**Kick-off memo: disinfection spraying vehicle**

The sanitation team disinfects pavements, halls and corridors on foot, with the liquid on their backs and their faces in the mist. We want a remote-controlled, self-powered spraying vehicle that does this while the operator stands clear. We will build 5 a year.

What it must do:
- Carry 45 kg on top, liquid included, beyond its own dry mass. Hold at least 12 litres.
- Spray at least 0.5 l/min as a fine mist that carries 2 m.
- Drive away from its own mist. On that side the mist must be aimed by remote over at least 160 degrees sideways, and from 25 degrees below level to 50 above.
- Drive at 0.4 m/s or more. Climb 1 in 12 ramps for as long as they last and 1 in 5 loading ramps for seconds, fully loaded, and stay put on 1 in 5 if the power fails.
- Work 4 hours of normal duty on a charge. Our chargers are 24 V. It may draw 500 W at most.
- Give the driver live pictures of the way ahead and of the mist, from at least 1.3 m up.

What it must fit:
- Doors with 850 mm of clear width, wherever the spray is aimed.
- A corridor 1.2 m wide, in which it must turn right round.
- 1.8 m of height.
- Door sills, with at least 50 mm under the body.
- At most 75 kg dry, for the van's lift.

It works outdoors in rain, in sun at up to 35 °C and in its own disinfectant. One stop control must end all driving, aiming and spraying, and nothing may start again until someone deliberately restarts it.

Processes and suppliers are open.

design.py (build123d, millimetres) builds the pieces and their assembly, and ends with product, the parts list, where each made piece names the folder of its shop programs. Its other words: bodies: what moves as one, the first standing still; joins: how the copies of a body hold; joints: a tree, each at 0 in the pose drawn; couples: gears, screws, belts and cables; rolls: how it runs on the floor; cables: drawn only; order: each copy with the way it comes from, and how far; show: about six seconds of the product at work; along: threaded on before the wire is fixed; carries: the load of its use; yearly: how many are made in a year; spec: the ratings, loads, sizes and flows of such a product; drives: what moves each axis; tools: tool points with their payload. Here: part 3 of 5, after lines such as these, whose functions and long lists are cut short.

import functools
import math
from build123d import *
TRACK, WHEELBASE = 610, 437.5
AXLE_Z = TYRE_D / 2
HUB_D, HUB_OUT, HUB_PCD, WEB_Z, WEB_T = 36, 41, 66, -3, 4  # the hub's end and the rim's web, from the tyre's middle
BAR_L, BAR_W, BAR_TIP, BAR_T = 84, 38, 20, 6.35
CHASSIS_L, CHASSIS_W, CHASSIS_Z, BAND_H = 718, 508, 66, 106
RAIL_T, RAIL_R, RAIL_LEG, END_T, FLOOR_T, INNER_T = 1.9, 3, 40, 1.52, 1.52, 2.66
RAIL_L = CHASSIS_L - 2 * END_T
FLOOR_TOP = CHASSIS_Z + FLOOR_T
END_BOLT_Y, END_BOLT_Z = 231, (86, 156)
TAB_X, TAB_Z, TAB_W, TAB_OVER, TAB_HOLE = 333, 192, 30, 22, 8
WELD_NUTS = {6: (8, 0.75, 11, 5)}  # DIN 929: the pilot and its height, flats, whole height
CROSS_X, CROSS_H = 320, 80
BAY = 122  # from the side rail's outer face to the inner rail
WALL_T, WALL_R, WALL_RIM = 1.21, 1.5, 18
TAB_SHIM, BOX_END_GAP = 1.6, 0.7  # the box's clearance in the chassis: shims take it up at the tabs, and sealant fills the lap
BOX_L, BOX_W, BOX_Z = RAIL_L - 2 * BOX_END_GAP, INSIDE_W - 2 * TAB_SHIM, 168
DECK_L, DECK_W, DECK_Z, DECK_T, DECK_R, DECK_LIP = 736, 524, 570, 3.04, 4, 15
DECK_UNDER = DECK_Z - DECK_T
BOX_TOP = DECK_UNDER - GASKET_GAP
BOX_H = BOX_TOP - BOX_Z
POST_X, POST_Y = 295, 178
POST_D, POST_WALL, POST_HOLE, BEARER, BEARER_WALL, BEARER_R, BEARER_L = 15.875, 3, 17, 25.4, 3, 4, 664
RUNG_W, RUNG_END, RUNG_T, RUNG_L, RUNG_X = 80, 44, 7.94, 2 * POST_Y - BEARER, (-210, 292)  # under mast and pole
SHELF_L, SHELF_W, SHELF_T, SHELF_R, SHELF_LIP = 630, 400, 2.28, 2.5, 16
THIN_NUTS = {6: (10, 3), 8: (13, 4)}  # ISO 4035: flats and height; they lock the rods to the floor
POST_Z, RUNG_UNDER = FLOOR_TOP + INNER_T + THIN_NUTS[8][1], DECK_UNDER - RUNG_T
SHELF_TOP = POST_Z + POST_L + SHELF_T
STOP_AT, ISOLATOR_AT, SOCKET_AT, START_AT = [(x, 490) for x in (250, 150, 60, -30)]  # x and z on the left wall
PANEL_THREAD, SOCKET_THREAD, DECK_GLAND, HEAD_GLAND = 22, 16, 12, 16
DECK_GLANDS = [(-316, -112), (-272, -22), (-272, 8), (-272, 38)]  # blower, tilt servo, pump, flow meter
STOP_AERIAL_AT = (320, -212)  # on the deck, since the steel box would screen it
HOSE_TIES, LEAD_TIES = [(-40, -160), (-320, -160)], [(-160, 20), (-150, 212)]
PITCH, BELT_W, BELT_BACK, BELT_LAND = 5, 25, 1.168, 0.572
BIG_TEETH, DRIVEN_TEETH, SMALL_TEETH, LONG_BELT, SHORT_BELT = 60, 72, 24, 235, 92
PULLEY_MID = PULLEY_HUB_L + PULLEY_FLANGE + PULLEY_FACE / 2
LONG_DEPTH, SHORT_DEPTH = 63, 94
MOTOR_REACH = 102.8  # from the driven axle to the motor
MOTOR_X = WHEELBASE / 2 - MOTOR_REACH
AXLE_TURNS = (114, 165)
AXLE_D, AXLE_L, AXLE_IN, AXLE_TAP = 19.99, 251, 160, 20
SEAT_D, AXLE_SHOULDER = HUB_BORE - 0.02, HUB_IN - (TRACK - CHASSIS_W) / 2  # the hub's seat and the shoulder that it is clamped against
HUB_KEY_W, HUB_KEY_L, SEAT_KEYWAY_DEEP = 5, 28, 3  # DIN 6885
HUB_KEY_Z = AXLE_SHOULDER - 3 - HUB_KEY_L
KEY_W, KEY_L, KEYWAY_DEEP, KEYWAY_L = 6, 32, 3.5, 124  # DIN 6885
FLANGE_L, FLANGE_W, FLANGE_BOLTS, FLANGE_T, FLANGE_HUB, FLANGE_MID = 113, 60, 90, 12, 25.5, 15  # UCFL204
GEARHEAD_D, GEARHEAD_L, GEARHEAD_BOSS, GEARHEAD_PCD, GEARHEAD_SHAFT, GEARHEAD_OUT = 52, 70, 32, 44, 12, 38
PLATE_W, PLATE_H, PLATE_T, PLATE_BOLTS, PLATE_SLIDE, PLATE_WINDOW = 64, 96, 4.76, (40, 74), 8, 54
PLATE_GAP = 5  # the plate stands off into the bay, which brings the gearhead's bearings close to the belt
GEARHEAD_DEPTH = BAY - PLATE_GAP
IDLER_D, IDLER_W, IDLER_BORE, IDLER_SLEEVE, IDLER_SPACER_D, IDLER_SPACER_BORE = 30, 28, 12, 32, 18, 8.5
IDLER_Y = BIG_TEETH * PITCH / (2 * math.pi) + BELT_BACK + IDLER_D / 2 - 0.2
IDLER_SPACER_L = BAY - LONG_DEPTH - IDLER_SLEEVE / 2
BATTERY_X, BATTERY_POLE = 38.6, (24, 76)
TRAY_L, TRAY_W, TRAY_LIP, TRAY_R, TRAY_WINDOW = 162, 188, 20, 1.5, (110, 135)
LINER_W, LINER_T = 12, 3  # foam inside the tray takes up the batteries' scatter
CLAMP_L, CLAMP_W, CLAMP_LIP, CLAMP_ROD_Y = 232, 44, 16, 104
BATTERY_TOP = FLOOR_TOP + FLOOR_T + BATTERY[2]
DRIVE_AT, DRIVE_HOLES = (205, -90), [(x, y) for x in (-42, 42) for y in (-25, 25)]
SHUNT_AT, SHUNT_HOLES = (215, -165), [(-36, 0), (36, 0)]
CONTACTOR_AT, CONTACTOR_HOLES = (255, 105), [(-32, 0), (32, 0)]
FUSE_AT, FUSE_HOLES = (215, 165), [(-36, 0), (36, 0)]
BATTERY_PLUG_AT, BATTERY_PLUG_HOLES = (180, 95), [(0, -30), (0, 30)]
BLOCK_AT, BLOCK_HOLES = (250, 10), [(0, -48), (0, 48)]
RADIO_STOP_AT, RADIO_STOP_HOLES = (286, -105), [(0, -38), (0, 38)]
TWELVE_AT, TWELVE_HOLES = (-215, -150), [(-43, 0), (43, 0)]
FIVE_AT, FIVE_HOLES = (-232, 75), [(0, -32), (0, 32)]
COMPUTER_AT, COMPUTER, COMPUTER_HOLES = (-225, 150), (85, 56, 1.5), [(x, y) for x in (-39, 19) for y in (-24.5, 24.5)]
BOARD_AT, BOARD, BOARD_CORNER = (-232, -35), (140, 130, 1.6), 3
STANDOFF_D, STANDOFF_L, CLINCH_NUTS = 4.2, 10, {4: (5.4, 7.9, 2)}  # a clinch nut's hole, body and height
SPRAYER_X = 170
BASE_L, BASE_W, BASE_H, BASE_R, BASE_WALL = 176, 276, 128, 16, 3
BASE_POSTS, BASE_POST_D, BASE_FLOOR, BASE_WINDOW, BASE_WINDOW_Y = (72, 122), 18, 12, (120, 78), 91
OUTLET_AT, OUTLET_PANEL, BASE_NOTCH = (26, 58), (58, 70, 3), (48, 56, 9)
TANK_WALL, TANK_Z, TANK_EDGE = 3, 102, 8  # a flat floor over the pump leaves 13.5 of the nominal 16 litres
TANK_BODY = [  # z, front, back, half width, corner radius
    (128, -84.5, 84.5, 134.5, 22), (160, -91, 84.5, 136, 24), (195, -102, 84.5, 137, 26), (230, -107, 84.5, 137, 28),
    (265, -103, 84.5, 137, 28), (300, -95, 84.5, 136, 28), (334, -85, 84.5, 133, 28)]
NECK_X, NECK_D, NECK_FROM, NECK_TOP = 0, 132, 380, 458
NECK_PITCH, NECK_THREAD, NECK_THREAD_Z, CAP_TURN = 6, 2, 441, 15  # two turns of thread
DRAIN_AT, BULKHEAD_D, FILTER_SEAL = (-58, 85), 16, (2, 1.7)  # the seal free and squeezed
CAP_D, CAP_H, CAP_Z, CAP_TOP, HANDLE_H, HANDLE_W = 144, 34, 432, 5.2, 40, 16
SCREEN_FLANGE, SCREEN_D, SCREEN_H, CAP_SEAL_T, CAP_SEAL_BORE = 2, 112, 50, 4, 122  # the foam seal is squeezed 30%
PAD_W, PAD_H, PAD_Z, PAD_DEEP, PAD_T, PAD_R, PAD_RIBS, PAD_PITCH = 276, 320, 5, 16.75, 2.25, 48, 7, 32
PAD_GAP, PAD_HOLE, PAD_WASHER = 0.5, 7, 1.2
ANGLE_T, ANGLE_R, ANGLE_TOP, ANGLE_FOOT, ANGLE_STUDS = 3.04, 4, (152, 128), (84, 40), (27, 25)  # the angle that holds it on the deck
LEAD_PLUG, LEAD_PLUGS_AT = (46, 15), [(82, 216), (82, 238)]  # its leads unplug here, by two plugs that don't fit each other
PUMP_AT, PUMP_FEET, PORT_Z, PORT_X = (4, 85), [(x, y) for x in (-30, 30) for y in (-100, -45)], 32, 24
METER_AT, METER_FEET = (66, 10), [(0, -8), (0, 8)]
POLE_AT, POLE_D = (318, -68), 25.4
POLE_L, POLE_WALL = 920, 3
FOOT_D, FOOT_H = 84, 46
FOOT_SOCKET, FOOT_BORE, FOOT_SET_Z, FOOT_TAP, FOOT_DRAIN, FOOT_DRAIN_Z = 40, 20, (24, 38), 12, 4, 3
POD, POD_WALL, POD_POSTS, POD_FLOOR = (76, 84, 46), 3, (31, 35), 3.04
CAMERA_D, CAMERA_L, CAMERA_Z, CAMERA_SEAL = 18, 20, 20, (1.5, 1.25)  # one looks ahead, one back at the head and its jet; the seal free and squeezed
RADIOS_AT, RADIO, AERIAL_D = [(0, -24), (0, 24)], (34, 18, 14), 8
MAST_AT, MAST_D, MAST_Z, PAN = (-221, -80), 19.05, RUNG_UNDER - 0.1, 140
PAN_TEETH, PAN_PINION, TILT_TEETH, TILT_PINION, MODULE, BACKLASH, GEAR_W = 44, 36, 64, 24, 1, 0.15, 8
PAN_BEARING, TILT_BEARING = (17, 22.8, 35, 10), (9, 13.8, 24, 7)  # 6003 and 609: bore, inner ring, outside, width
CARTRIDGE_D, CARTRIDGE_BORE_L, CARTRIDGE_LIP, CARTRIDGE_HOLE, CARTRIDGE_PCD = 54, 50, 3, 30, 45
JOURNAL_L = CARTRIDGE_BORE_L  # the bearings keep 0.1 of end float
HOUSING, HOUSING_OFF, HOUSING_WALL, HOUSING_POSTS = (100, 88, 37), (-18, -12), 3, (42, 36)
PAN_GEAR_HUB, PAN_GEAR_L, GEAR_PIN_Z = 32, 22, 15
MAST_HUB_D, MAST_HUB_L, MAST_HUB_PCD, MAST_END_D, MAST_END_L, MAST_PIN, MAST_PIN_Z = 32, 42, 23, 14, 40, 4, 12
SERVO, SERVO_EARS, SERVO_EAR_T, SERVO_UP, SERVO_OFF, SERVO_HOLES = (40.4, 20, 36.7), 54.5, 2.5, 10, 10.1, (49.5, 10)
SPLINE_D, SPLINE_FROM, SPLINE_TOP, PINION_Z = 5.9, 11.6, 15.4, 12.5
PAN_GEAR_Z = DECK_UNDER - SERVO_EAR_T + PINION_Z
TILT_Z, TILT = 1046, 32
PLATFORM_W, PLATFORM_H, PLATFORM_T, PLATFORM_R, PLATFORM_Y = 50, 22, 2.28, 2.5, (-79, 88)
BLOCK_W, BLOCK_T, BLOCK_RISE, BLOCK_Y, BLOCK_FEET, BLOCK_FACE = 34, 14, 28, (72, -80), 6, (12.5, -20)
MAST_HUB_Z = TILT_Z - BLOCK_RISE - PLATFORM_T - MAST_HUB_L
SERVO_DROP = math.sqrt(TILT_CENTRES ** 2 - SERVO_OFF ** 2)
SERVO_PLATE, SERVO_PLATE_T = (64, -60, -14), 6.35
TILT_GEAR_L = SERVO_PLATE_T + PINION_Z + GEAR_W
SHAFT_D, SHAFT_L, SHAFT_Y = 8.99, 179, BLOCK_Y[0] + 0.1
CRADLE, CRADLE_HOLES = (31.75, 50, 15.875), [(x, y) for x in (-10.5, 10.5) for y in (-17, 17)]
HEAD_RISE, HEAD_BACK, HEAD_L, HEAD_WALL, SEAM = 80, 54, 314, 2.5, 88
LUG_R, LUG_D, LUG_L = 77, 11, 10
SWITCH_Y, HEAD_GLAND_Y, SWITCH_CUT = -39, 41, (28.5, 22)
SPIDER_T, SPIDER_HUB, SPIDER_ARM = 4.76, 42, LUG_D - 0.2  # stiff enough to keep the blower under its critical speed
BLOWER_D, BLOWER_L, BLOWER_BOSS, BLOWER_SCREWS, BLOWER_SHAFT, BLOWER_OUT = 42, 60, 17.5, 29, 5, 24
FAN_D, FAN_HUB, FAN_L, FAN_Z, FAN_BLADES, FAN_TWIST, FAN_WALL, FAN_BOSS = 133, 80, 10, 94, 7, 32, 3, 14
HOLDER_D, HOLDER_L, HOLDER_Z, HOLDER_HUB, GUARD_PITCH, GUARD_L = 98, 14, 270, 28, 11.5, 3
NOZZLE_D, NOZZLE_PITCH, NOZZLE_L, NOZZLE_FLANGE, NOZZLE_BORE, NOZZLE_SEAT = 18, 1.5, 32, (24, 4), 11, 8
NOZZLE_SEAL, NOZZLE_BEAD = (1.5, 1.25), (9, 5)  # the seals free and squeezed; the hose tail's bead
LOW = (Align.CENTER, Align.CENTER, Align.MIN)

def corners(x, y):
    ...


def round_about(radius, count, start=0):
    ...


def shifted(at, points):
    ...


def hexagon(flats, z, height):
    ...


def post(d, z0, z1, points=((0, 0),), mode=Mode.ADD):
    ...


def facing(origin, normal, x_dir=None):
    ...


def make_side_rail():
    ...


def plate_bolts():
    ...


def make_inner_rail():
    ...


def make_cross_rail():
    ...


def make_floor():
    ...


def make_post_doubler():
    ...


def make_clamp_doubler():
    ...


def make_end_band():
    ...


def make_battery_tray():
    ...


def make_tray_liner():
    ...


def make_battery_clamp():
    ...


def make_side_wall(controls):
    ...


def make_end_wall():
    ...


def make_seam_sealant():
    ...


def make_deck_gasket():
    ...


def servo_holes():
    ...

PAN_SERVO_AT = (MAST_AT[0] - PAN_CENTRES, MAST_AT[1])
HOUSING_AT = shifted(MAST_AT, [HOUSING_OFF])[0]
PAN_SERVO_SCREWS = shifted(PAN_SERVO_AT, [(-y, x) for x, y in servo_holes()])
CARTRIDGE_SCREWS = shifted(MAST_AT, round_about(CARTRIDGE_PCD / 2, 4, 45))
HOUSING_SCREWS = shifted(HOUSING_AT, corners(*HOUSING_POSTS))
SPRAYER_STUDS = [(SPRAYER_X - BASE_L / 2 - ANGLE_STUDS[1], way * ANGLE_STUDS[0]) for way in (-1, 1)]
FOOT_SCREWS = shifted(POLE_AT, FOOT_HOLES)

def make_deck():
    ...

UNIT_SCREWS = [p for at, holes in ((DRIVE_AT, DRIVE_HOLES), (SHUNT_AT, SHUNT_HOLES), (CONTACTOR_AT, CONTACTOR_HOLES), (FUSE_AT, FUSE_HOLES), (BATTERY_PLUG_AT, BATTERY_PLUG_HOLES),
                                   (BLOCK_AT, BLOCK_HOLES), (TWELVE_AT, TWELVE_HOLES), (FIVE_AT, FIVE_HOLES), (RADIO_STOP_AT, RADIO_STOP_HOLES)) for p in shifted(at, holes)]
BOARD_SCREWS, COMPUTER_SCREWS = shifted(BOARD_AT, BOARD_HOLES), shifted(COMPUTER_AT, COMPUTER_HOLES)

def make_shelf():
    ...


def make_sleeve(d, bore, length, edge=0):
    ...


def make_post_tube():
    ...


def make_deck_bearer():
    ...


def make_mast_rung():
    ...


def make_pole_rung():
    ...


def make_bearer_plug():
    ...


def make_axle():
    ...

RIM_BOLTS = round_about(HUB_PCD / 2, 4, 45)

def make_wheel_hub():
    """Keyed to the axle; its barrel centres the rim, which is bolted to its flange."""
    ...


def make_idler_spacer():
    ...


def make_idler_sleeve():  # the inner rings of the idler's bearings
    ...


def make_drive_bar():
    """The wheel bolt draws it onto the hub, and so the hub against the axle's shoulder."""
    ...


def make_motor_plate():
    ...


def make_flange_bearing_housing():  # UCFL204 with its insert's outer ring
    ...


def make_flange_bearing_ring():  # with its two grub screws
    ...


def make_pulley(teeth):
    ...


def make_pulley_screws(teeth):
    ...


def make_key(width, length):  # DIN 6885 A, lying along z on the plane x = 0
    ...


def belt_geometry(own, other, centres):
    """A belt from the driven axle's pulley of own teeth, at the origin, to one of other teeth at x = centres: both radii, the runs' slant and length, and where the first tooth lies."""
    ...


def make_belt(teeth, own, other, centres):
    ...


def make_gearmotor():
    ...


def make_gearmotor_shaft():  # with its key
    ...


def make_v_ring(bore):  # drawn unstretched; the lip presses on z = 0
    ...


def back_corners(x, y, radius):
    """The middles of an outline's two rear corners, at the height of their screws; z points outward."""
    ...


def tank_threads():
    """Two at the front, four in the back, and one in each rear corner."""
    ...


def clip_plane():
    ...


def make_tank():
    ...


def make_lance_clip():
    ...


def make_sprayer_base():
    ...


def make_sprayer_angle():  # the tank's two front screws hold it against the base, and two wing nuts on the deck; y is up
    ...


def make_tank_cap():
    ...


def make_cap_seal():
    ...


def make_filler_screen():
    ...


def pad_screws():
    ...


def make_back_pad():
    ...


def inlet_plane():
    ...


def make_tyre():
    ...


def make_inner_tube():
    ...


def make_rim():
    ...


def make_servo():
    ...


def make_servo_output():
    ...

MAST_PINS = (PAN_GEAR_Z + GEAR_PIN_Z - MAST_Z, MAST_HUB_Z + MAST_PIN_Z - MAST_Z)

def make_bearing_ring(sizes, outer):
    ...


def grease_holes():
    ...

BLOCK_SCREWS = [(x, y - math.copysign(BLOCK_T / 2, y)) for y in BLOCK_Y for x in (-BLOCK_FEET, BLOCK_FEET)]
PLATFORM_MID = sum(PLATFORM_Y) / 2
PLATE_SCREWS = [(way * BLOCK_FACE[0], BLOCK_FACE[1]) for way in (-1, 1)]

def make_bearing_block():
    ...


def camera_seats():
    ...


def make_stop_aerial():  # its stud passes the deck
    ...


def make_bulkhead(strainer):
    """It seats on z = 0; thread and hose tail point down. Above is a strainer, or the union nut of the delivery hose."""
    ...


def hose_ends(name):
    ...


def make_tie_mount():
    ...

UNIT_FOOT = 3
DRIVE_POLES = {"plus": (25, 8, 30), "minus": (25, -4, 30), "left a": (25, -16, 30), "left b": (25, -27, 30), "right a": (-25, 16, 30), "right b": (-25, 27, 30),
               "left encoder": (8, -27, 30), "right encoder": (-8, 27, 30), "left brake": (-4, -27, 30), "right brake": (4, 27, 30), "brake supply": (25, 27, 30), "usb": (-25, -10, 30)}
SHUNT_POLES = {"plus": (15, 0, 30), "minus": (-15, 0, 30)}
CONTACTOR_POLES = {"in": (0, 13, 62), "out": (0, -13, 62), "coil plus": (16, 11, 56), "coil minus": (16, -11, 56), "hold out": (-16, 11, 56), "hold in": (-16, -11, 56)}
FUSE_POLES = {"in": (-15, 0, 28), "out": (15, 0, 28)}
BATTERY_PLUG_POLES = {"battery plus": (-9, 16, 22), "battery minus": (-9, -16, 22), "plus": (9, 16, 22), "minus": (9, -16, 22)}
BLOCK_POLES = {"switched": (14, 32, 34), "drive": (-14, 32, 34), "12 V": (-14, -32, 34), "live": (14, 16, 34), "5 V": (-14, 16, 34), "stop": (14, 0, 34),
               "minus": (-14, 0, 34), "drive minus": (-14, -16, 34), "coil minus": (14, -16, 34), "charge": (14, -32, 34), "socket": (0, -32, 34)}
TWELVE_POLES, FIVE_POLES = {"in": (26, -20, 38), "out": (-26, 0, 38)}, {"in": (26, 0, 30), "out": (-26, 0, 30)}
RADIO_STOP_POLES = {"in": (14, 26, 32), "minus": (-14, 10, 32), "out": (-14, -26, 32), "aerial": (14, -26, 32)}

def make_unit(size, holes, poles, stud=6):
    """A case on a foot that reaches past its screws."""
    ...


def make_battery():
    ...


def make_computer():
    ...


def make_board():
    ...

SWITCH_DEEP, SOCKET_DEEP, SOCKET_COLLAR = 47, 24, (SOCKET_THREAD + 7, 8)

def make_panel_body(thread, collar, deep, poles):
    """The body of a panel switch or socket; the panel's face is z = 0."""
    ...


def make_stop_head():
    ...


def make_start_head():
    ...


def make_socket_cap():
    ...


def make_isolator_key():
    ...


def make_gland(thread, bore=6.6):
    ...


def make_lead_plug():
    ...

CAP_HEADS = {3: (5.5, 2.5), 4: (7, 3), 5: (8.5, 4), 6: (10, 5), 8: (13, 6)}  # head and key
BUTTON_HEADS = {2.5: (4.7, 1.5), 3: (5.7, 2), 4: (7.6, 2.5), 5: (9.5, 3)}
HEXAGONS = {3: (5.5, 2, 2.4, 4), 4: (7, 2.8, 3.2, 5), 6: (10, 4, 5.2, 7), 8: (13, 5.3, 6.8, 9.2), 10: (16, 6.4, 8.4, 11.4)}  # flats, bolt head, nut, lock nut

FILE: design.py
@functools.cache
def make_cap_screw(d, length):
    head, key = CAP_HEADS[d]
    with BuildPart() as screw:
        post(head, 0, d)
        chamfer(screw.edges().group_by(Axis.Z)[-1], 0.1 * d)
        post(d, -length, 0)
        add(hexagon(key, 0.45 * d, d), mode=Mode.SUBTRACT)
    return screw.part


@functools.cache
def make_button_screw(d, length):
    head, key = BUTTON_HEADS[d]
    with BuildPart() as screw:
        with BuildSketch(Plane.XZ):
            with BuildLine():
                Polyline((0.22 * head + 0.2, 0.55 * d), (0, 0.55 * d), (0, -length), (d / 2, -length), (d / 2, 0), (head / 2, 0), (head / 2, 0.08 * d))
                RadiusArc((head / 2, 0.08 * d), (0.22 * head + 0.2, 0.55 * d), -0.6 * head)
            make_face()
        revolve()
        add(hexagon(key, 0.2 * d, d), mode=Mode.SUBTRACT)
    return screw.part


@functools.cache
def make_wing_nut():  # DIN 315 M5
    with BuildPart() as nut:
        Cone(5, 4, 6.5, align=LOW)
        with BuildSketch(Plane.XZ):
            Polygon((3.5, 1), (4.6, 2.3), (12.5, 9), (12.5, 11.5), (10.5, 13), (8.5, 13), (3.5, 6), align=None)
            mirror(about=Plane.YZ)
        extrude(amount=1, both=True)
        Hole(2.5)
    return nut.part


def make_set_screw(d, length):
    with BuildPart(mode=Mode.PRIVATE) as screw:
        post(d, -length, 0)
        chamfer(screw.edges().group_by(Axis.Z)[0], 0.12 * d)
        add(hexagon(d / 2, -d / 2, d), mode=Mode.SUBTRACT)
    return screw.part


@functools.cache
def make_bolt(d, length):
    with BuildPart() as bolt:
        add(hexagon(HEXAGONS[d][0], 0, HEXAGONS[d][1]))
        post(d, -length, 0)
    return bolt.part


@functools.cache
def make_lock_nut(d):
    flats, _, nut, whole = HEXAGONS[d]
    with BuildPart() as part:
        add(hexagon(flats, 0, nut))
        post(0.94 * flats, nut, whole)
        fillet(part.edges().group_by(Axis.Z)[-1], 0.1 * d)
        Hole(d / 2)
    return part.part


@functools.cache
def make_dome_nut(d):
    flats = HEXAGONS[d][0]
    with BuildPart() as nut:
        post(0.95 * flats, 0, 2 * d)
        fillet(nut.edges().group_by(Axis.Z)[-1], 0.44 * flats)
        add(hexagon(flats, 0, 0.8 * d))
        post(d, 0, 1.2 * d, mode=Mode.SUBTRACT)
    return nut.part


@functools.cache
def make_thin_nut(d, flats, height):
    with BuildPart() as nut:
        add(hexagon(flats, 0, height))
        Hole(d / 2)
    return nut.part


@functools.cache
def make_rod(d, length):
    with BuildPart() as rod:
        post(d, -length, 0)
    return rod.part


@functools.cache
def make_insert(d, length):
    with BuildPart() as insert:
        post(d + 1, -length, 0)
        Hole(d / 2)
    return insert.part


@functools.cache
def make_clinch_nut(d):
    hole, body, height = CLINCH_NUTS[d]
    with BuildPart() as nut:
        post(body, 0, height)
        post(hole, -0.9, 0)
        Hole(d / 2)
    return nut.part


@functools.cache
def make_weld_nut(d):
    pilot, sunk, flats, height = WELD_NUTS[d]
    with BuildPart() as nut:
        add(hexagon(flats, 0, height - sunk))
        post(pilot - 0.1, -sunk, 0)
        Hole(d / 2)
    return nut.part


@functools.cache
def make_stud(d, length):
    with BuildPart() as stud:
        post(d, 0, length)
    return stud.part


def make_spring_pin(d, length):  # ISO 8752, along x about its middle
    with BuildPart() as pin:
        with BuildSketch(Plane.YZ):
            Circle(d / 2)
            Circle(0.3 * d, mode=Mode.SUBTRACT)
            Rectangle(d, 0.12 * d, align=(Align.MIN, Align.CENTER), mode=Mode.SUBTRACT)
        extrude(amount=length / 2, both=True)
    return pin.part


@functools.cache
def make_washer(bore, outside, thickness):
    return make_sleeve(outside, bore, thickness)


# Where the pieces stand

def on(frames, points=((0, 0),), z=0, flip=False):
    """Places at the points of each frame; flip turns them over."""
    return [frame * Pos(x, y, z) * Rot(180 * flip, 0, 0) for frame in frames for x, y in points]


def pinion_turn(toward, gear_turn, gear, pinion):
    """The turn at which a pinion, lying toward that angle from its gear, meshes."""
    return toward + 180 + 180 / pinion + (toward - gear_turn) * gear / pinion


def motor_pulley_turn():
    _, radius, slant, run, first = belt_geometry(DRIVEN_TEETH, SMALL_TEETH, MOTOR_REACH)
    return 270 - math.degrees(slant + (first - run) % PITCH / radius)


GROUND, DECK, SHELF = [Pos(0, 0, 0)], [Pos(0, 0, DECK_Z)], [Pos(0, 0, SHELF_TOP)]
SIDES = [Rot(0, 0, turn) * Pos(0, CHASSIS_W / 2, AXLE_Z) * Rot(90, 0, 0) for turn in (0, 180)]
ENDS = [Rot(0, 0, turn) * Plane.YZ.location for turn in (0, 180)]
STATIONS = on(SIDES, [(WHEELBASE / 2, 0), (-WHEELBASE / 2, 0)])
AXLES = [station * Rot(0, 0, turn) for station, turn in zip(STATIONS, 2 * AXLE_TURNS)]
WHEELS = on(AXLES, z=(CHASSIS_W - TRACK) / 2, flip=True)
PULLEYS, DRIVEN_PULLEYS = on(AXLES, z=LONG_DEPTH - PULLEY_MID), on(AXLES[::2], z=SHORT_DEPTH + PULLEY_MID, flip=True)
PLATES, IDLERS = on(SIDES, [(MOTOR_X, 0)], GEARHEAD_DEPTH - PLATE_T), on(SIDES, [(0, IDLER_Y)])
MOTOR_SHAFTS = [side * Pos(MOTOR_X, 0, 0) * Rot(0, 0, motor_pulley_turn()) for side in SIDES]
MOTOR_PULLEYS = on(MOTOR_SHAFTS, z=SHORT_DEPTH + PULLEY_MID, flip=True)
BEARING_BOLTS, TABS = [(-FLANGE_BOLTS / 2, 0), (FLANGE_BOLTS / 2, 0)], [(x, TAB_Z - AXLE_Z) for x in (-TAB_X, TAB_X)]
BAND_BOLTS, POSTS, CLAMP_RODS = [(y, z) for y in (-END_BOLT_Y, END_BOLT_Y) for z in END_BOLT_Z], corners(POST_X, POST_Y), [(0, -CLAMP_ROD_Y), (0, CLAMP_ROD_Y)]
STOP, ISOLATOR, SOCKET, START = ([Pos(x, BOX_W / 2, z) * Rot(-90, 0, 0)] for x, z in (STOP_AT, ISOLATOR_AT, SOCKET_AT, START_AT))
STOP.append(Pos(STOP_AT[0], -BOX_W / 2, STOP_AT[1]) * Rot(90, 0, 0))  # the second stop button, on the right wall
WALL_DEPTH = RAIL_T + TAB_SHIM
BOARD_Z, TIE_ROD_L, CLAMP_ROD_L = SHELF_TOP - SHELF_T + STANDOFF_L, 524, 195
SPRAYER = Pos(SPRAYER_X, 0, DECK_Z)
BASE_PAN = SPRAYER * Pos(0, 0, BASE_FLOOR)
PAD = SPRAYER * Pos(BASE_L / 2 + PAD_GAP, 0, PAD_Z) * Rot(0, 90, 0) * Rot(0, 0, 90)
CLIP_LAND = SPRAYER * clip_plane().location
DRAIN = SPRAYER * Pos(*DRAIN_AT, TANK_Z + TANK_WALL)
OUTLET = SPRAYER * Pos(OUTLET_AT[0], OUTLET_PANEL[2] - BASE_W / 2, OUTLET_AT[1]) * Rot(90, 0, 0)
POD_FRAME = Pos(*POLE_AT, DECK_Z + FOOT_H - FOOT_SOCKET + POLE_L)
HOOD = POD_FRAME * Pos(0, 0, POD_FLOOR)
CAMERAS = [HOOD * seat for seat in camera_seats()]
GREASE_HOLES = [Pos(*HOUSING_AT, DECK_Z) * hole for hole in grease_holes()]
MAST = Pos(*MAST_AT, 0) * Rot(0, 0, PAN)
PAN_SERVO = Pos(*PAN_SERVO_AT, DECK_UNDER - SERVO_EAR_T)
PAN_OUTPUT = PAN_SERVO * Rot(0, 0, pinion_turn(180, PAN, PAN_TEETH, PAN_PINION))
YOKE = MAST * Pos(0, 0, TILT_Z)
BLOCKS = [YOKE * Pos(0, BLOCK_Y[0], 0) * Rot(-90, 0, 0) * Rot(0, 0, 180), YOKE * Pos(0, BLOCK_Y[1], 0) * Rot(90, 0, 0)]
TILT_SERVO = BLOCKS[1] * Pos(SERVO_OFF, -SERVO_DROP, SERVO_PLATE_T)
TILT_OUTPUT = TILT_SERVO * Rot(0, 0, pinion_turn(math.degrees(math.atan2(-SERVO_DROP, SERVO_OFF)), TILT, TILT_TEETH, TILT_PINION))
SERVO_PLUG = YOKE * Pos(0, BLOCK_Y[1] + 12.5, -SERVO_DROP - SERVO[1] / 2)
TRUNNION = YOKE * Rot(0, -TILT, 0)
TILT_SHAFT = TRUNNION * Pos(0, SHAFT_Y, 0) * Rot(90, 0, 0)
TILT_GEAR = TRUNNION * Pos(0, BLOCK_Y[1] - TILT_GEAR_L, 0) * Rot(-90, 0, 0)
HEAD = TRUNNION * Pos(-HEAD_BACK, 0, HEAD_RISE) * Rot(0, 90, 0)
INLET, NOZZLE_END = HEAD * inlet_plane().location, HOLDER_Z + NOZZLE_L
STRAINER_Z = NOZZLE_END + NOZZLE_SEAL[1]
TIP = HEAD * Pos(0, 0, STRAINER_Z + 1 + NOZZLE_SEAL[1])
PAN_BEARINGS = [MAST * Pos(0, 0, z) for z in (RUNG_UNDER - CARTRIDGE_BORE_L, MAST_Z - PAN_BEARING[3])]
HOSE_FRAMES = {"suction": SPRAYER, "pump": SPRAYER, "outlet": SPRAYER, "nozzle": HEAD}

PLACES = {
    # Chassis
    "Floor": on(GROUND, z=CHASSIS_Z), "Side rail": SIDES, "Inner rail": on(SIDES, z=BAY), "Cross rail": on(ENDS, [(0, FLOOR_TOP)], CROSS_X),
    "Post doubler": [Pos(x, y, FLOOR_TOP + INNER_T * (x * y < 0)) * Rot(180 * (y < 0), 180 * (x < 0), 0) for x, y in POSTS],
    "Clamp doubler": [Rot(0, 0, turn) * Pos(0, CLAMP_ROD_Y, FLOOR_TOP) for turn in (0, 180)],
    "Battery tray": on(GROUND, z=FLOOR_TOP), "End band": on(ENDS, z=RAIL_L / 2),
    "Band bolt, thread lock": on(ENDS, BAND_BOLTS, RAIL_L / 2 - RAIL_T, True), "Band nut": on(ENDS, BAND_BOLTS, CHASSIS_L / 2),
    # Drive train
    "Flange bearing": on(STATIONS, z=RAIL_T) + on(STATIONS, z=BAY + INNER_T), "Flange bearing inner ring": on(AXLES, z=RAIL_T) + on(AXLES, z=BAY + INNER_T),
    "Bearing bolt": on(STATIONS, BEARING_BOLTS, 0, True) + on(STATIONS, BEARING_BOLTS, BAY, True),
    "Bearing nut": on(STATIONS, BEARING_BOLTS, RAIL_T + FLANGE_T) + on(STATIONS, BEARING_BOLTS, BAY + INNER_T + FLANGE_T),
    "Axle": AXLES, "Axle pulley": PULLEYS, "Axle pulley set screws": PULLEYS, "Driven pulley": DRIVEN_PULLEYS, "Driven pulley set screws": DRIVEN_PULLEYS,
    "Axle key": on(PULLEYS + DRIVEN_PULLEYS, [(AXLE_D / 2 - KEYWAY_DEEP, 0)]),
    "Long belt": [station * Pos(0, 0, LONG_DEPTH) * Rot(0, 0, 180) for station in STATIONS[::2]],
    "Short belt": [station * Pos(0, 0, SHORT_DEPTH) * Rot(0, 0, 180) for station in STATIONS[::2]],
    "Motor plate": PLATES, "Drive motor": on(PLATES, z=PLATE_T, flip=True), "Drive motor shaft": on(MOTOR_SHAFTS, z=GEARHEAD_DEPTH, flip=True),
    "Motor pulley": MOTOR_PULLEYS, "Motor pulley set screws": MOTOR_PULLEYS, "Motor screw, thread lock": on(PLATES, round_about(GEARHEAD_PCD / 2, 4, 45), 0, True),
    "Plate bolt": on(PLATES, plate_bolts(), 0, True), "Plate spacer": on(PLATES, plate_bolts(), PLATE_T),
    "Plate washer": on(PLATES, plate_bolts(), PLATE_T + PLATE_GAP + INNER_T), "Plate nut": on(PLATES, plate_bolts(), PLATE_T + PLATE_GAP + INNER_T + 1.6),
    "Idler roller": on(IDLERS, z=LONG_DEPTH - IDLER_W / 2), "Idler sleeve": on(IDLERS, z=LONG_DEPTH - IDLER_SLEEVE / 2), "Idler spacer": on(IDLERS, z=BAY - IDLER_SPACER_L),
    "Idler screw": on(IDLERS, z=LONG_DEPTH - IDLER_SLEEVE / 2, flip=True), "Idler washer": on(IDLERS, z=BAY + INNER_T), "Idler nut": on(IDLERS, z=BAY + INNER_T + 1.6),
    "Axle seal": on(AXLES, flip=True), "Hub key": on(AXLES, [(SEAT_D / 2 - SEAT_KEYWAY_DEEP, 0)], HUB_KEY_Z), "Wheel hub": WHEELS, "Rim": WHEELS, "Tyre": WHEELS, "Inner tube": WHEELS,
    "Rim bolt, thread lock": on(WHEELS, RIM_BOLTS, WEB_Z + WEB_T), "Drive bar": on(WHEELS, z=HUB_OUT),
    "Wheel washer": on(WHEELS, z=HUB_OUT + BAR_T), "Wheel bolt, thread lock": on(WHEELS, z=HUB_OUT + BAR_T + 2),
    # Batteries and electrics
    "Battery": [Rot(0, 0, turn) * Pos(BATTERY_X, 0, FLOOR_TOP + FLOOR_T) for turn in (0, 180)], "Battery clamp": on(GROUND, z=BATTERY_TOP),
    "Tray liner": on(GROUND, z=FLOOR_TOP + TRAY_LIP - LINER_W - 2),
    "Clamp rod": on(GROUND, CLAMP_RODS, CHASSIS_Z - 9 + CLAMP_ROD_L), "Clamp nut": on(GROUND, CLAMP_RODS, CHASSIS_Z, True) + on(GROUND, CLAMP_RODS, BATTERY_TOP + SHELF_T),
    "Tie rod": on(GROUND, POSTS, CHASSIS_Z - 10 + TIE_ROD_L), "Tie rod nut": on(GROUND, POSTS, CHASSIS_Z, True),
    "Clamp jam nut": on(GROUND, CLAMP_RODS, FLOOR_TOP + INNER_T), "Tie rod jam nut": on(GROUND, POSTS, FLOOR_TOP + INNER_T),
    "Post tube": on(GROUND, POSTS, POST_Z) + on(SHELF, POSTS), "Shelf": SHELF,
    "Motor driver": on(SHELF, [DRIVE_AT]), "Contactor": on(SHELF, [CONTACTOR_AT]), "Main fuse": on(SHELF, [FUSE_AT]), "Distribution block": on(SHELF, [BLOCK_AT]), "Stop receiver": on(SHELF, [RADIO_STOP_AT]),
    "Shunt regulator": on(SHELF, [SHUNT_AT]), "Battery plug": on(SHELF, [BATTERY_PLUG_AT]), "Converter 12 V": on(SHELF, [TWELVE_AT]), "Converter 5 V": on(SHELF, [FIVE_AT]),
    "Shelf nut": on(SHELF, UNIT_SCREWS, -SHELF_T, True), "Unit screw, thread lock": on(SHELF, UNIT_SCREWS, UNIT_FOOT),
    "Board standoff": on(SHELF, BOARD_SCREWS, -SHELF_T), "Computer standoff": on(SHELF, COMPUTER_SCREWS, -SHELF_T),
    "Control board": on(GROUND, [BOARD_AT], BOARD_Z), "Computer": on(GROUND, [COMPUTER_AT], BOARD_Z),
    "Board screw": on(GROUND, BOARD_SCREWS, BOARD_Z + BOARD[2]), "Computer screw": on(GROUND, COMPUTER_SCREWS, BOARD_Z + COMPUTER[2]),
    # Box and deck
    "Left wall": on(SIDES[:1], [(0, BOX_Z + BOX_H / 2 - AXLE_Z)], WALL_DEPTH), "Right wall": on(SIDES[1:], [(0, BOX_Z + BOX_H / 2 - AXLE_Z)], WALL_DEPTH),
    "End wall": [end * Pos(0, BOX_Z, BOX_L / 2) * Rot(0, 180, 0) for end in ENDS], "Tab bolt, thread lock": on(SIDES, TABS, -1.6, True),
    "Tab washer": on(SIDES, TABS, 0, True), "Tab shim": on(SIDES, TABS, RAIL_T), "Tab nut": on(SIDES, TABS, WALL_DEPTH + WALL_T), "Seam sealant": on(GROUND, z=BOX_Z),
    "Emergency stop": STOP, "Emergency stop button": STOP, "Isolator": ISOLATOR, "Isolator key": ISOLATOR, "Switch nut": on(STOP + ISOLATOR + START, z=-WALL_T, flip=True),
    "Start switch": START, "Start button": START, "Charging socket": SOCKET, "Socket cap": SOCKET, "Socket nut": on(SOCKET, z=-WALL_T, flip=True),
    "Deck gasket": on(GROUND, z=BOX_TOP), "Deck bearer": on(GROUND, [(0, -POST_Y), (0, POST_Y)], DECK_UNDER - BEARER / 2), "Deck": DECK,
    "Mast rung": on(GROUND, [(RUNG_X[0], 0)], RUNG_UNDER), "Pole rung": on(GROUND, [(RUNG_X[1], 0)], RUNG_UNDER),
    "Bearer plug": [Pos(way * BEARER_L / 2, y, DECK_UNDER - BEARER / 2) * Rot(0, 90 * way, 0) for y in (-POST_Y, POST_Y) for way in (-1, 1)],
    "Deck washer": on(DECK, POSTS), "Deck nut": on(DECK, POSTS, 1.6), "Blower gland": on(DECK, DECK_GLANDS[:1]), "Deck gland": on(DECK, DECK_GLANDS[1:]),
    "Stop aerial": on(DECK, [STOP_AERIAL_AT]), "Deck gland nut": on(DECK, [*DECK_GLANDS, POLE_AT, STOP_AERIAL_AT], -DECK_T, True),
    "Tie mount": on(DECK, HOSE_TIES) + [place * Rot(0, 0, turn) for place, turn in zip(on(DECK, LEAD_TIES), (70, 45))],
    # Sprayer
    "Sprayer base": [SPRAYER], "Base screw": [SPRAYER * corner for corner in back_corners(BASE_L / 2, BASE_W / 2, BASE_R)],
    "Tank": [SPRAYER], "Tank screw": on([SPRAYER * place for place in tank_threads()[:2]], z=BASE_L / 2 - TANK_BODY[0][2] + ANGLE_T), "Lance clip": [CLIP_LAND],
    "Sprayer angle": [SPRAYER * facing((-BASE_L / 2, 0, 0), (-1, 0, 0), (0, -1, 0)).location],
    "Sprayer stud": on(DECK, SPRAYER_STUDS, -DECK_T), "Wing nut": [place * Rot(0, 0, 90) for place in on(DECK, SPRAYER_STUDS, ANGLE_T)],
    "Pump plug": on(DECK, LEAD_PLUGS_AT[:1]), "Lead plug": on(DECK, LEAD_PLUGS_AT[1:]),
    "Filler screen": on([SPRAYER], [(NECK_X, 0)], NECK_TOP), "Cap seal": on([SPRAYER], [(NECK_X, 0)], CAP_Z + CAP_H - CAP_TOP - CAP_SEAL_T), "Filler cap": [SPRAYER * Pos(NECK_X, 0, CAP_Z) * Rot(0, 0, CAP_TURN)],
    "Back pad": [PAD], "Pad washer": on([PAD], pad_screws(), PAD_DEEP), "Pad screw": on([PAD], pad_screws(), PAD_DEEP + PAD_WASHER),
    "Suction filter": on([DRAIN], z=FILTER_SEAL[1]), "Filter seal": [DRAIN], "Hose connector": [OUTLET, INLET],
    "Bulkhead nut": on([DRAIN], z=-TANK_WALL, flip=True) + on([OUTLET], z=-BASE_WALL, flip=True) + on([INLET], z=-7, flip=True),
    "Pump": on([BASE_PAN], [PUMP_AT]), "Pump screw, thread lock": on([BASE_PAN], shifted(PUMP_AT, PUMP_FEET), 5),
    "Flow meter": on([BASE_PAN], [METER_AT]), "Meter screw": on([BASE_PAN], shifted(METER_AT, METER_FEET), -BASE_WALL, True),
    **{f"{name.capitalize()} hose": [frame] for name, frame in HOSE_FRAMES.items()},
    "Hose clip": [frame * end for name, frame in HOSE_FRAMES.items() for end in hose_ends(name)],
    # Pole
    "Pole foot": on(DECK, [POLE_AT]), "Foot screw, thread lock": on(GROUND, FOOT_SCREWS, RUNG_UNDER, True), "Pole gland": on(DECK, [POLE_AT]), "Pole": on([POD_FRAME], z=-POLE_L),
    "Pole set screw, thread lock": [Pos(POLE_AT[0], POLE_AT[1] + POLE_D / 2 + 25, DECK_Z + z) * Rot(-90, 0, 0) for z in FOOT_SET_Z],
    "Pod base": [POD_FRAME], "Pod hood": [HOOD], "Hood gasket": [HOOD], "Hood insert": on([HOOD], corners(*POD_POSTS), 0, True), "Hood screw": on([POD_FRAME], corners(*POD_POSTS), 0, True),
    "Camera": on(CAMERAS, z=CAMERA_SEAL[1]), "Camera seal": CAMERAS, "Camera nut": on(CAMERAS, z=-POD_WALL, flip=True),
    "Radio receiver": on([HOOD], RADIOS_AT[1:]), "Video transmitter": on([HOOD], RADIOS_AT[:1]),
    "Aerial gland": on([HOOD], RADIOS_AT, POD[2]), "Aerial gland nut": on([HOOD], RADIOS_AT, POD[2] - POD_WALL, True),

    # Pan axis
    "Servo": [PAN_SERVO * Rot(0, 0, 90), TILT_SERVO], "Servo output": [PAN_OUTPUT, TILT_OUTPUT], "Pan pinion": [PAN_OUTPUT], "Tilt pinion": [TILT_OUTPUT],
    "Pinion screw, thread lock": on([PAN_OUTPUT, TILT_OUTPUT], z=SPLINE_TOP + 2),
    "Nut bar": [PAN_SERVO * Pos(0, SERVO_OFF - SERVO[0] / 2, SERVO_EAR_T + DECK_T) * Rot(0, 0, turn) * Pos(SERVO_HOLES[0] / 2, 0, 0) for turn in (90, 270)],
    "Pan servo screw, thread lock": on(DECK, PAN_SERVO_SCREWS, -DECK_T - SERVO_EAR_T, True), "Servo screw, thread lock": on([TILT_SERVO], servo_holes(), SERVO_EAR_T),
    "Bearing cartridge": on(GROUND, [MAST_AT], RUNG_UNDER), "Cartridge screw, thread lock": on(DECK, CARTRIDGE_SCREWS), "Pan bearing outer ring": PAN_BEARINGS, "Pan bearing inner ring": PAN_BEARINGS,
    **dict.fromkeys(("Bearing spacer", "Mast spacer"), on(PAN_BEARINGS[:1], z=PAN_BEARING[3])), "Mast": on([MAST], z=MAST_Z),
    "Mast washer": on([MAST], z=MAST_Z - JOURNAL_L, flip=True), "Mast screw, thread lock": on([MAST], z=MAST_Z - JOURNAL_L - 1.5, flip=True),
    "Pan gear": on([MAST], z=PAN_GEAR_Z), "Mast pin": [MAST * Pos(0, 0, MAST_Z + z) for z in MAST_PINS],
    "Gear housing": on(DECK, [HOUSING_AT]), "Housing gasket": on(DECK, [HOUSING_AT]), "Housing insert": on(DECK, HOUSING_SCREWS, 0, True) + GREASE_HOLES, "Grease screw": GREASE_HOLES,
    "Short housing screw": on(DECK, HOUSING_SCREWS[:2], -DECK_T, True), "Long housing screw": on(GROUND, HOUSING_SCREWS[2:], RUNG_UNDER, True),
    "Mast seal": on([MAST], z=DECK_Z + HOUSING[2]), "Mast hub": on([MAST], z=MAST_HUB_Z),
    # Tilt axis
    "Platform": on([YOKE], [(0, PLATFORM_MID)], -BLOCK_RISE), "Hub screw, thread lock": on([YOKE], round_about(MAST_HUB_PCD / 2, 4, 45), -BLOCK_RISE),
    "Bearing block": BLOCKS, "Block screw, thread lock": on([YOKE], BLOCK_SCREWS, -BLOCK_RISE - PLATFORM_T, True),
    "Tilt bearing outer ring": on(BLOCKS, z=-TILT_BEARING[3]), "Tilt bearing inner ring": on(BLOCKS, z=-TILT_BEARING[3]),
    "Servo plate": BLOCKS[1:], "Servo plate screw, thread lock": on(BLOCKS[1:], PLATE_SCREWS, SERVO_PLATE_T), "Servo plug": [SERVO_PLUG],
    "Tilt shaft": [TILT_SHAFT], "Shaft washer": on([TILT_SHAFT], flip=True), "Shaft screw, thread lock": on([TILT_SHAFT], z=-1, flip=True),
    "Tilt gear": [TILT_GEAR], "Gear pin": on([TILT_GEAR], z=GEAR_PIN_Z), "Cradle": [TRUNNION], "Cradle pin": [TRUNNION],
    "Cradle insert": on([TRUNNION], CRADLE_HOLES, CRADLE[2] / 2, True), "Cradle screw": on([TRUNNION], CRADLE_HOLES, -CRADLE[2] / 2, True),
    # Spray head
    "Head rear shell": [HEAD], "Head barrel": [HEAD], "Lug insert": on([HEAD], round_about(LUG_R, 4), SEAM, True), "Lug screw": on([HEAD], round_about(LUG_R, 4), SEAM - LUG_L, True),
    **dict.fromkeys(("Motor spider", "Blower motor", "Blower shaft"), on([HEAD], z=SEAM - SPIDER_T)), "Blower screw, thread lock": on([HEAD], round_about(BLOWER_SCREWS / 2, 2, 45), SEAM),
    "Blower impeller": on([HEAD], z=FAN_Z), "Nozzle holder": on([HEAD], z=HOLDER_Z), "Nozzle body": on([HEAD], z=HOLDER_Z), "Nozzle nut": on([HEAD], z=HOLDER_Z + HOLDER_L),
    "Nozzle seal": [HEAD * Pos(0, 0, z) for z in (NOZZLE_END, STRAINER_Z + 1)], "Nozzle strainer": on([HEAD], z=STRAINER_Z), "Nozzle tip": [TIP], "Nozzle cap": on([TIP], z=-2.5),
    **dict.fromkeys(("Blower switch", "Blower switch rocker"), on([HEAD], [(0, SWITCH_Y)], 0, True)),
    "Lead clip": on([HEAD], z=HEAD_WALL), "Lead clip screw": on([HEAD], flip=True), "Lead clip nut": on([HEAD], z=HEAD_WALL + 1.5),
    "Head gland": on([HEAD], [(0, HEAD_GLAND_Y)], 0, True), "Head gland nut": on([HEAD], [(0, HEAD_GLAND_Y)], HEAD_WALL),
}

if __name__ == "__main__":
    side_rail = make_side_rail()
    inner_rail = make_inner_rail()
    cross_rail = make_cross_rail()
    post_doubler = make_post_doubler()
    clamp_doubler = make_clamp_doubler()
    end_band = make_end_band()
    flange_bearing = make_flange_bearing_housing()
    flange_ring = make_flange_bearing_ring()
    axle = make_axle()
    axle_pulley = make_pulley(BIG_TEETH)
    axle_pulley_screws = make_pulley_screws(BIG_TEETH)
    driven_pulley = make_pulley(DRIVEN_TEETH)
    driven_pulley_screws = make_pulley_screws(DRIVEN_TEETH)
    axle_key = make_key(KEY_W, KEY_L)
    long_belt = make_belt(LONG_BELT, BIG_TEETH, BIG_TEETH, WHEELBASE)
    short_belt = make_belt(SHORT_BELT, DRIVEN_TEETH, SMALL_TEETH, MOTOR_REACH)
    motor_plate = make_motor_plate()
    gearmotor = make_gearmotor()
    gearmotor_shaft = make_gearmotor_shaft()
    motor_pulley = make_pulley(SMALL_TEETH)
    motor_pulley_screws = make_pulley_screws(SMALL_TEETH)
    idler_roller = make_sleeve(IDLER_D, IDLER_BORE + 0.1, IDLER_W, 0.5)
    idler_sleeve = make_idler_sleeve()
    idler_spacer = make_idler_spacer()
    axle_seal = make_v_ring(AXLE_D - 1)
    hub_key = make_key(HUB_KEY_W, HUB_KEY_L)
    wheel_hub = make_wheel_hub()
    rim = make_rim()
    tyre = make_tyre()
    inner_tube = make_inner_tube()
    drive_bar = make_drive_bar()
    post_tube = make_post_tube()
    end_wall = make_end_wall()
    switch_body = make_panel_body(PANEL_THREAD, 11, SWITCH_DEEP, 2)
    deck_bearer = make_deck_bearer()
    hose_connector = make_bulkhead(False)
    set_screw = make_set_screw(8, 25)
    servo = make_servo()
    servo_output = make_servo_output()
    pan_outer = make_bearing_ring(PAN_BEARING, True)
    pan_inner = make_bearing_ring(PAN_BEARING, False)
    mast_pin = make_spring_pin(MAST_PIN, 30)
    bearing_block = make_bearing_block()
    tilt_outer = make_bearing_ring(TILT_BEARING, True)
    tilt_inner = make_bearing_ring(TILT_BEARING, False)
    assembly = Compound(children=[
        *[at * make_floor() for at in PLACES["Floor"]],  # Floor
        *[at * side_rail for at in PLACES["Side rail"]],  # Side rail
        *[at * inner_rail for at in PLACES["Inner rail"]],  # Inner rail
        *[at * cross_rail for at in PLACES["Cross rail"]],  # Cross rail
        *[at * post_doubler for at in PLACES["Post doubler"]],  # Post doubler
        *[at * clamp_doubler for at in PLACES["Clamp doubler"]],  # Clamp doubler
        *[at * make_battery_tray() for at in PLACES["Battery tray"]],  # Battery tray
        *[at * end_band for at in PLACES["End band"]],  # End band
        *[at * make_bolt(8, 12) for at in PLACES["Band bolt, thread lock"]],  # Band bolt, thread lock
        *[at * make_dome_nut(8) for at in PLACES["Band nut"]],  # Band nut
        *[at * flange_bearing for at in PLACES["Flange bearing"]],  # Flange bearing
        *[at * flange_ring for at in PLACES["Flange bearing inner ring"]],  # Flange bearing inner ring
        *[at * make_bolt(10, 30) for at in PLACES["Bearing bolt"]],  # Bearing bolt
        *[at * make_lock_nut(10) for at in PLACES["Bearing nut"]],  # Bearing nut
        *[at * axle for at in PLACES["Axle"]],  # Axle
        *[at * axle_pulley for at in PLACES["Axle pulley"]],  # Axle pulley
        *[at * axle_pulley_screws for at in PLACES["Axle pulley set screws"]],  # Axle pulley set screws
        *[at * driven_pulley for at in PLACES["Driven pulley"]],  # Driven pulley
        *[at * driven_pulley_screws for at in PLACES["Driven pulley set screws"]],  # Driven pulley set screws
        *[at * axle_key for at in PLACES["Axle key"]],  # Axle key
        *[at * long_belt for at in PLACES["Long belt"]],  # Long belt
        *[at * short_belt for at in PLACES["Short belt"]],  # Short belt
        *[at * motor_plate for at in PLACES["Motor plate"]],  # Motor plate
        *[at * gearmotor for at in PLACES["Drive motor"]],  # Drive motor
        *[at * gearmotor_shaft for at in PLACES["Drive motor shaft"]],  # Drive motor shaft
        *[at * motor_pulley for at in PLACES["Motor pulley"]],  # Motor pulley
        *[at * motor_pulley_screws for at in PLACES["Motor pulley set screws"]],  # Motor pulley set screws
        *[at * make_button_screw(4, 12) for at in PLACES["Motor screw, thread lock"]],  # Motor screw, thread lock
        *[at * make_washer(6.4, 12, 1.6) for at in PLACES["Plate washer"]],  # Plate washer
        *[at * make_bolt(6, 25) for at in PLACES["Plate bolt"]],  # Plate bolt
        *[at * make_washer(6.4, 15, PLATE_GAP) for at in PLACES["Plate spacer"]],  # Plate spacer
        *[at * make_lock_nut(6) for at in PLACES["Plate nut"]],  # Plate nut
        *[at * idler_roller for at in PLACES["Idler roller"]],  # Idler roller
        *[at * idler_sleeve for at in PLACES["Idler sleeve"]],  # Idler sleeve
        *[at * idler_spacer for at in PLACES["Idler spacer"]],  # Idler spacer
        *[at * make_cap_screw(8, 90) for at in PLACES["Idler screw"]],  # Idler screw
        *[at * make_washer(8.4, 16, 1.6) for at in PLACES["Idler washer"]],  # Idler washer
        *[at * make_lock_nut(8) for at in PLACES["Idler nut"]],  # Idler nut
        *[at * axle_seal for at in PLACES["Axle seal"]],  # Axle seal
        *[at * hub_key for at in PLACES["Hub key"]],  # Hub key
        *[at * wheel_hub for at in PLACES["Wheel hub"]],  # Wheel hub
        *[at * rim for at in PLACES["Rim"]],  # Rim
        *[at * tyre for at in PLACES["Tyre"]],  # Tyre
        *[at * inner_tube for at in PLACES["Inner tube"]],  # Inner tube
        *[at * make_bolt(6, 16) for at in PLACES["Rim bolt, thread lock"]],  # Rim bolt, thread lock
        *[at * drive_bar for at in PLACES["Drive bar"]],  # Drive bar
        *[at * make_washer(8.4, 24, 2) for at in PLACES["Wheel washer"]],  # Wheel washer
        *[at * make_bolt(8, 25) for at in PLACES["Wheel bolt, thread lock"]],  # Wheel bolt, thread lock
        *[at * make_battery() for at in PLACES["Battery"]],  # Battery
        *[at * make_battery_clamp() for at in PLACES["Battery clamp"]],  # Battery clamp
        *[at * make_rod(6, CLAMP_ROD_L) for at in PLACES["Clamp rod"]],  # Clamp rod
        *[at * make_lock_nut(6) for at in PLACES["Clamp nut"]],  # Clamp nut
        *[at * make_thin_nut(6, *THIN_NUTS[6]) for at in PLACES["Clamp jam nut"]],  # Clamp jam nut
        *[at * make_rod(8, TIE_ROD_L) for at in PLACES["Tie rod"]],  # Tie rod
        *[at * make_lock_nut(8) for at in PLACES["Tie rod nut"]],  # Tie rod nut
        *[at * make_thin_nut(8, *THIN_NUTS[8]) for at in PLACES["Tie rod jam nut"]],  # Tie rod jam nut
        *[at * post_tube for at in PLACES["Post tube"]],  # Post tube
        *[at * make_shelf() for at in PLACES["Shelf"]],  # Shelf
        *[at * make_unit((70, 70, 24), DRIVE_HOLES, DRIVE_POLES) for at in PLACES["Motor driver"]],  # Motor driver
        *[at * make_unit((60, 40, 24), SHUNT_HOLES, SHUNT_POLES) for at in PLACES["Shunt regulator"]],  # Shunt regulator
        *[at * make_unit((36, 48, 16), BATTERY_PLUG_HOLES, BATTERY_PLUG_POLES) for at in PLACES["Battery plug"]],  # Battery plug
        *[at * make_unit((44, 44, 50), CONTACTOR_HOLES, CONTACTOR_POLES) for at in PLACES["Contactor"]],  # Contactor
        *[at * make_unit((56, 24, 22), FUSE_HOLES, FUSE_POLES) for at in PLACES["Main fuse"]],  # Main fuse
        *[at * make_unit((44, 80, 28), BLOCK_HOLES, BLOCK_POLES) for at in PLACES["Distribution block"]],  # Distribution block
        *[at * make_unit((44, 64, 26), RADIO_STOP_HOLES, RADIO_STOP_POLES) for at in PLACES["Stop receiver"]],  # Stop receiver
        *[at * make_unit((74, 74, 32), TWELVE_HOLES, TWELVE_POLES) for at in PLACES["Converter 12 V"]],  # Converter 12 V
        *[at * make_unit((64, 50, 24), FIVE_HOLES, FIVE_POLES) for at in PLACES["Converter 5 V"]],  # Converter 5 V
        *[at * make_clinch_nut(4) for at in PLACES["Shelf nut"]],  # Shelf nut
        *[at * make_cap_screw(4, 10) for at in PLACES["Unit screw, thread lock"]],  # Unit screw, thread lock
        *[at * make_washer(3, STANDOFF_D, STANDOFF_L) for at in PLACES["Board standoff"]],  # Board standoff
        *[at * make_washer(2.5, STANDOFF_D, STANDOFF_L) for at in PLACES["Computer standoff"]],  # Computer standoff
        *[at * make_board() for at in PLACES["Control board"]],  # Control board
        *[at * make_computer() for at in PLACES["Computer"]],  # Computer
        *[at * make_button_screw(3, 8) for at in PLACES["Board screw"]],  # Board screw
        *[at * make_button_screw(2.5, 6) for at in PLACES["Computer screw"]],  # Computer screw
        *[at * make_side_wall(True) for at in PLACES["Left wall"]],  # Left wall
        *[at * make_side_wall(False) for at in PLACES["Right wall"]],  # Right wall
        *[at * end_wall for at in PLACES["End wall"]],  # End wall
        *[at * make_bolt(6, 12) for at in PLACES["Tab bolt, thread lock"]],  # Tab bolt, thread lock
        *[at * make_washer(6.4, 12, 1.6) for at in PLACES["Tab washer"]],  # Tab washer
        *[at * make_weld_nut(6) for at in PLACES["Tab nut"]],  # Tab nut
        *[at * make_washer(6.4, 12, TAB_SHIM) for at in PLACES["Tab shim"]],  # Tab shim
        *[at * make_seam_sealant() for at in PLACES["Seam sealant"]],  # Seam sealant
        *[at * switch_body for at in PLACES["Emergency stop"]],  # Emergency stop
        *[at * make_stop_head() for at in PLACES["Emergency stop button"]],  # Emergency stop button
        *[at * make_panel_body(PANEL_THREAD, 11, SWITCH_DEEP, 3) for at in PLACES["Isolator"]],  # Isolator
        *[at * make_isolator_key() for at in PLACES["Isolator key"]],  # Isolator key
        *[at * switch_body for at in PLACES["Start switch"]],  # Start switch
        *[at * make_start_head() for at in PLACES["Start button"]],  # Start button
        *[at * make_thin_nut(PANEL_THREAD, 27, 4) for at in PLACES["Switch nut"]],  # Switch nut
        *[at * make_panel_body(SOCKET_THREAD, SOCKET_COLLAR[1], SOCKET_DEEP, 4) for at in PLACES["Charging socket"]],  # Charging socket
        *[at * make_socket_cap() for at in PLACES["Socket cap"]],  # Socket cap
        *[at * make_thin_nut(SOCKET_THREAD, 19, 3) for at in PLACES["Socket nut"]],  # Socket nut
        *[at * make_deck_gasket() for at in PLACES["Deck gasket"]],  # Deck gasket
        *[at * make_tray_liner() for at in PLACES["Tray liner"]],  # Tray liner
        *[at * deck_bearer for at in PLACES["Deck bearer"]],  # Deck bearer
        *[at * make_mast_rung() for at in PLACES["Mast rung"]],  # Mast rung
        *[at * make_pole_rung() for at in PLACES["Pole rung"]],  # Pole rung
        *[at * make_bearer_plug() for at in PLACES["Bearer plug"]],  # Bearer plug
        *[at * make_deck() for at in PLACES["Deck"]],  # Deck
        *[at * make_washer(8.4, 16, 1.6) for at in PLACES["Deck washer"]],  # Deck washer
        *[at * make_dome_nut(8) for at in PLACES["Deck nut"]],  # Deck nut
        *[at * make_gland(DECK_GLAND) for at in PLACES["Deck gland"]],  # Deck gland
        *[at * make_gland(DECK_GLAND) for at in PLACES["Blower gland"]],  # Blower gland
        *[at * make_stop_aerial() for at in PLACES["Stop aerial"]],  # Stop aerial
        *[at * make_thin_nut(DECK_GLAND, 15, 3) for at in PLACES["Deck gland nut"]],  # Deck gland nut
        *[at * make_tie_mount() for at in PLACES["Tie mount"]],  # Tie mount
        *[at * make_lead_plug() for at in PLACES["Pump plug"]],  # Pump plug
        *[at * make_lead_plug() for at in PLACES["Lead plug"]],  # Lead plug
        *[at * make_stud(5, 16) for at in PLACES["Sprayer stud"]],  # Sprayer stud
        *[at * make_wing_nut() for at in PLACES["Wing nut"]],  # Wing nut
        *[at * make_sprayer_angle() for at in PLACES["Sprayer angle"]],  # Sprayer angle
        *[at * make_sprayer_base() for at in PLACES["Sprayer base"]],  # Sprayer base
        *[at * make_button_screw(5, 16) for at in PLACES["Base screw"]],  # Base screw
        *[at * make_tank() for at in PLACES["Tank"]],  # Tank
        *[at * make_button_screw(5, 16) for at in PLACES["Tank screw"]],  # Tank screw
        *[at * make_lance_clip() for at in PLACES["Lance clip"]],  # Lance clip
        *[at * make_filler_screen() for at in PLACES["Filler screen"]],  # Filler screen
        *[at * make_cap_seal() for at in PLACES["Cap seal"]],  # Cap seal
        *[at * make_tank_cap() for at in PLACES["Filler cap"]],  # Filler cap
        *[at * make_back_pad() for at in PLACES["Back pad"]],  # Back pad
        *[at * make_washer(5.3, 15, PAD_WASHER) for at in PLACES["Pad washer"]],  # Pad washer
        *[at * make_button_screw(5, 30) for at in PLACES["Pad screw"]],  # Pad screw
        *[at * make_bulkhead(True) for at in PLACES["Suction filter"]],  # Suction filter
        *[at * make_washer(BULKHEAD_D, 26, FILTER_SEAL[0]) for at in PLACES["Filter seal"]],  # Filter seal
        *[at * hose_connector for at in PLACES["Hose connector"]],  # Hose connector
        *[at * make_thin_nut(BULKHEAD_D, 22, 5) for at in PLACES["Bulkhead nut"]],  # Bulkhead nut
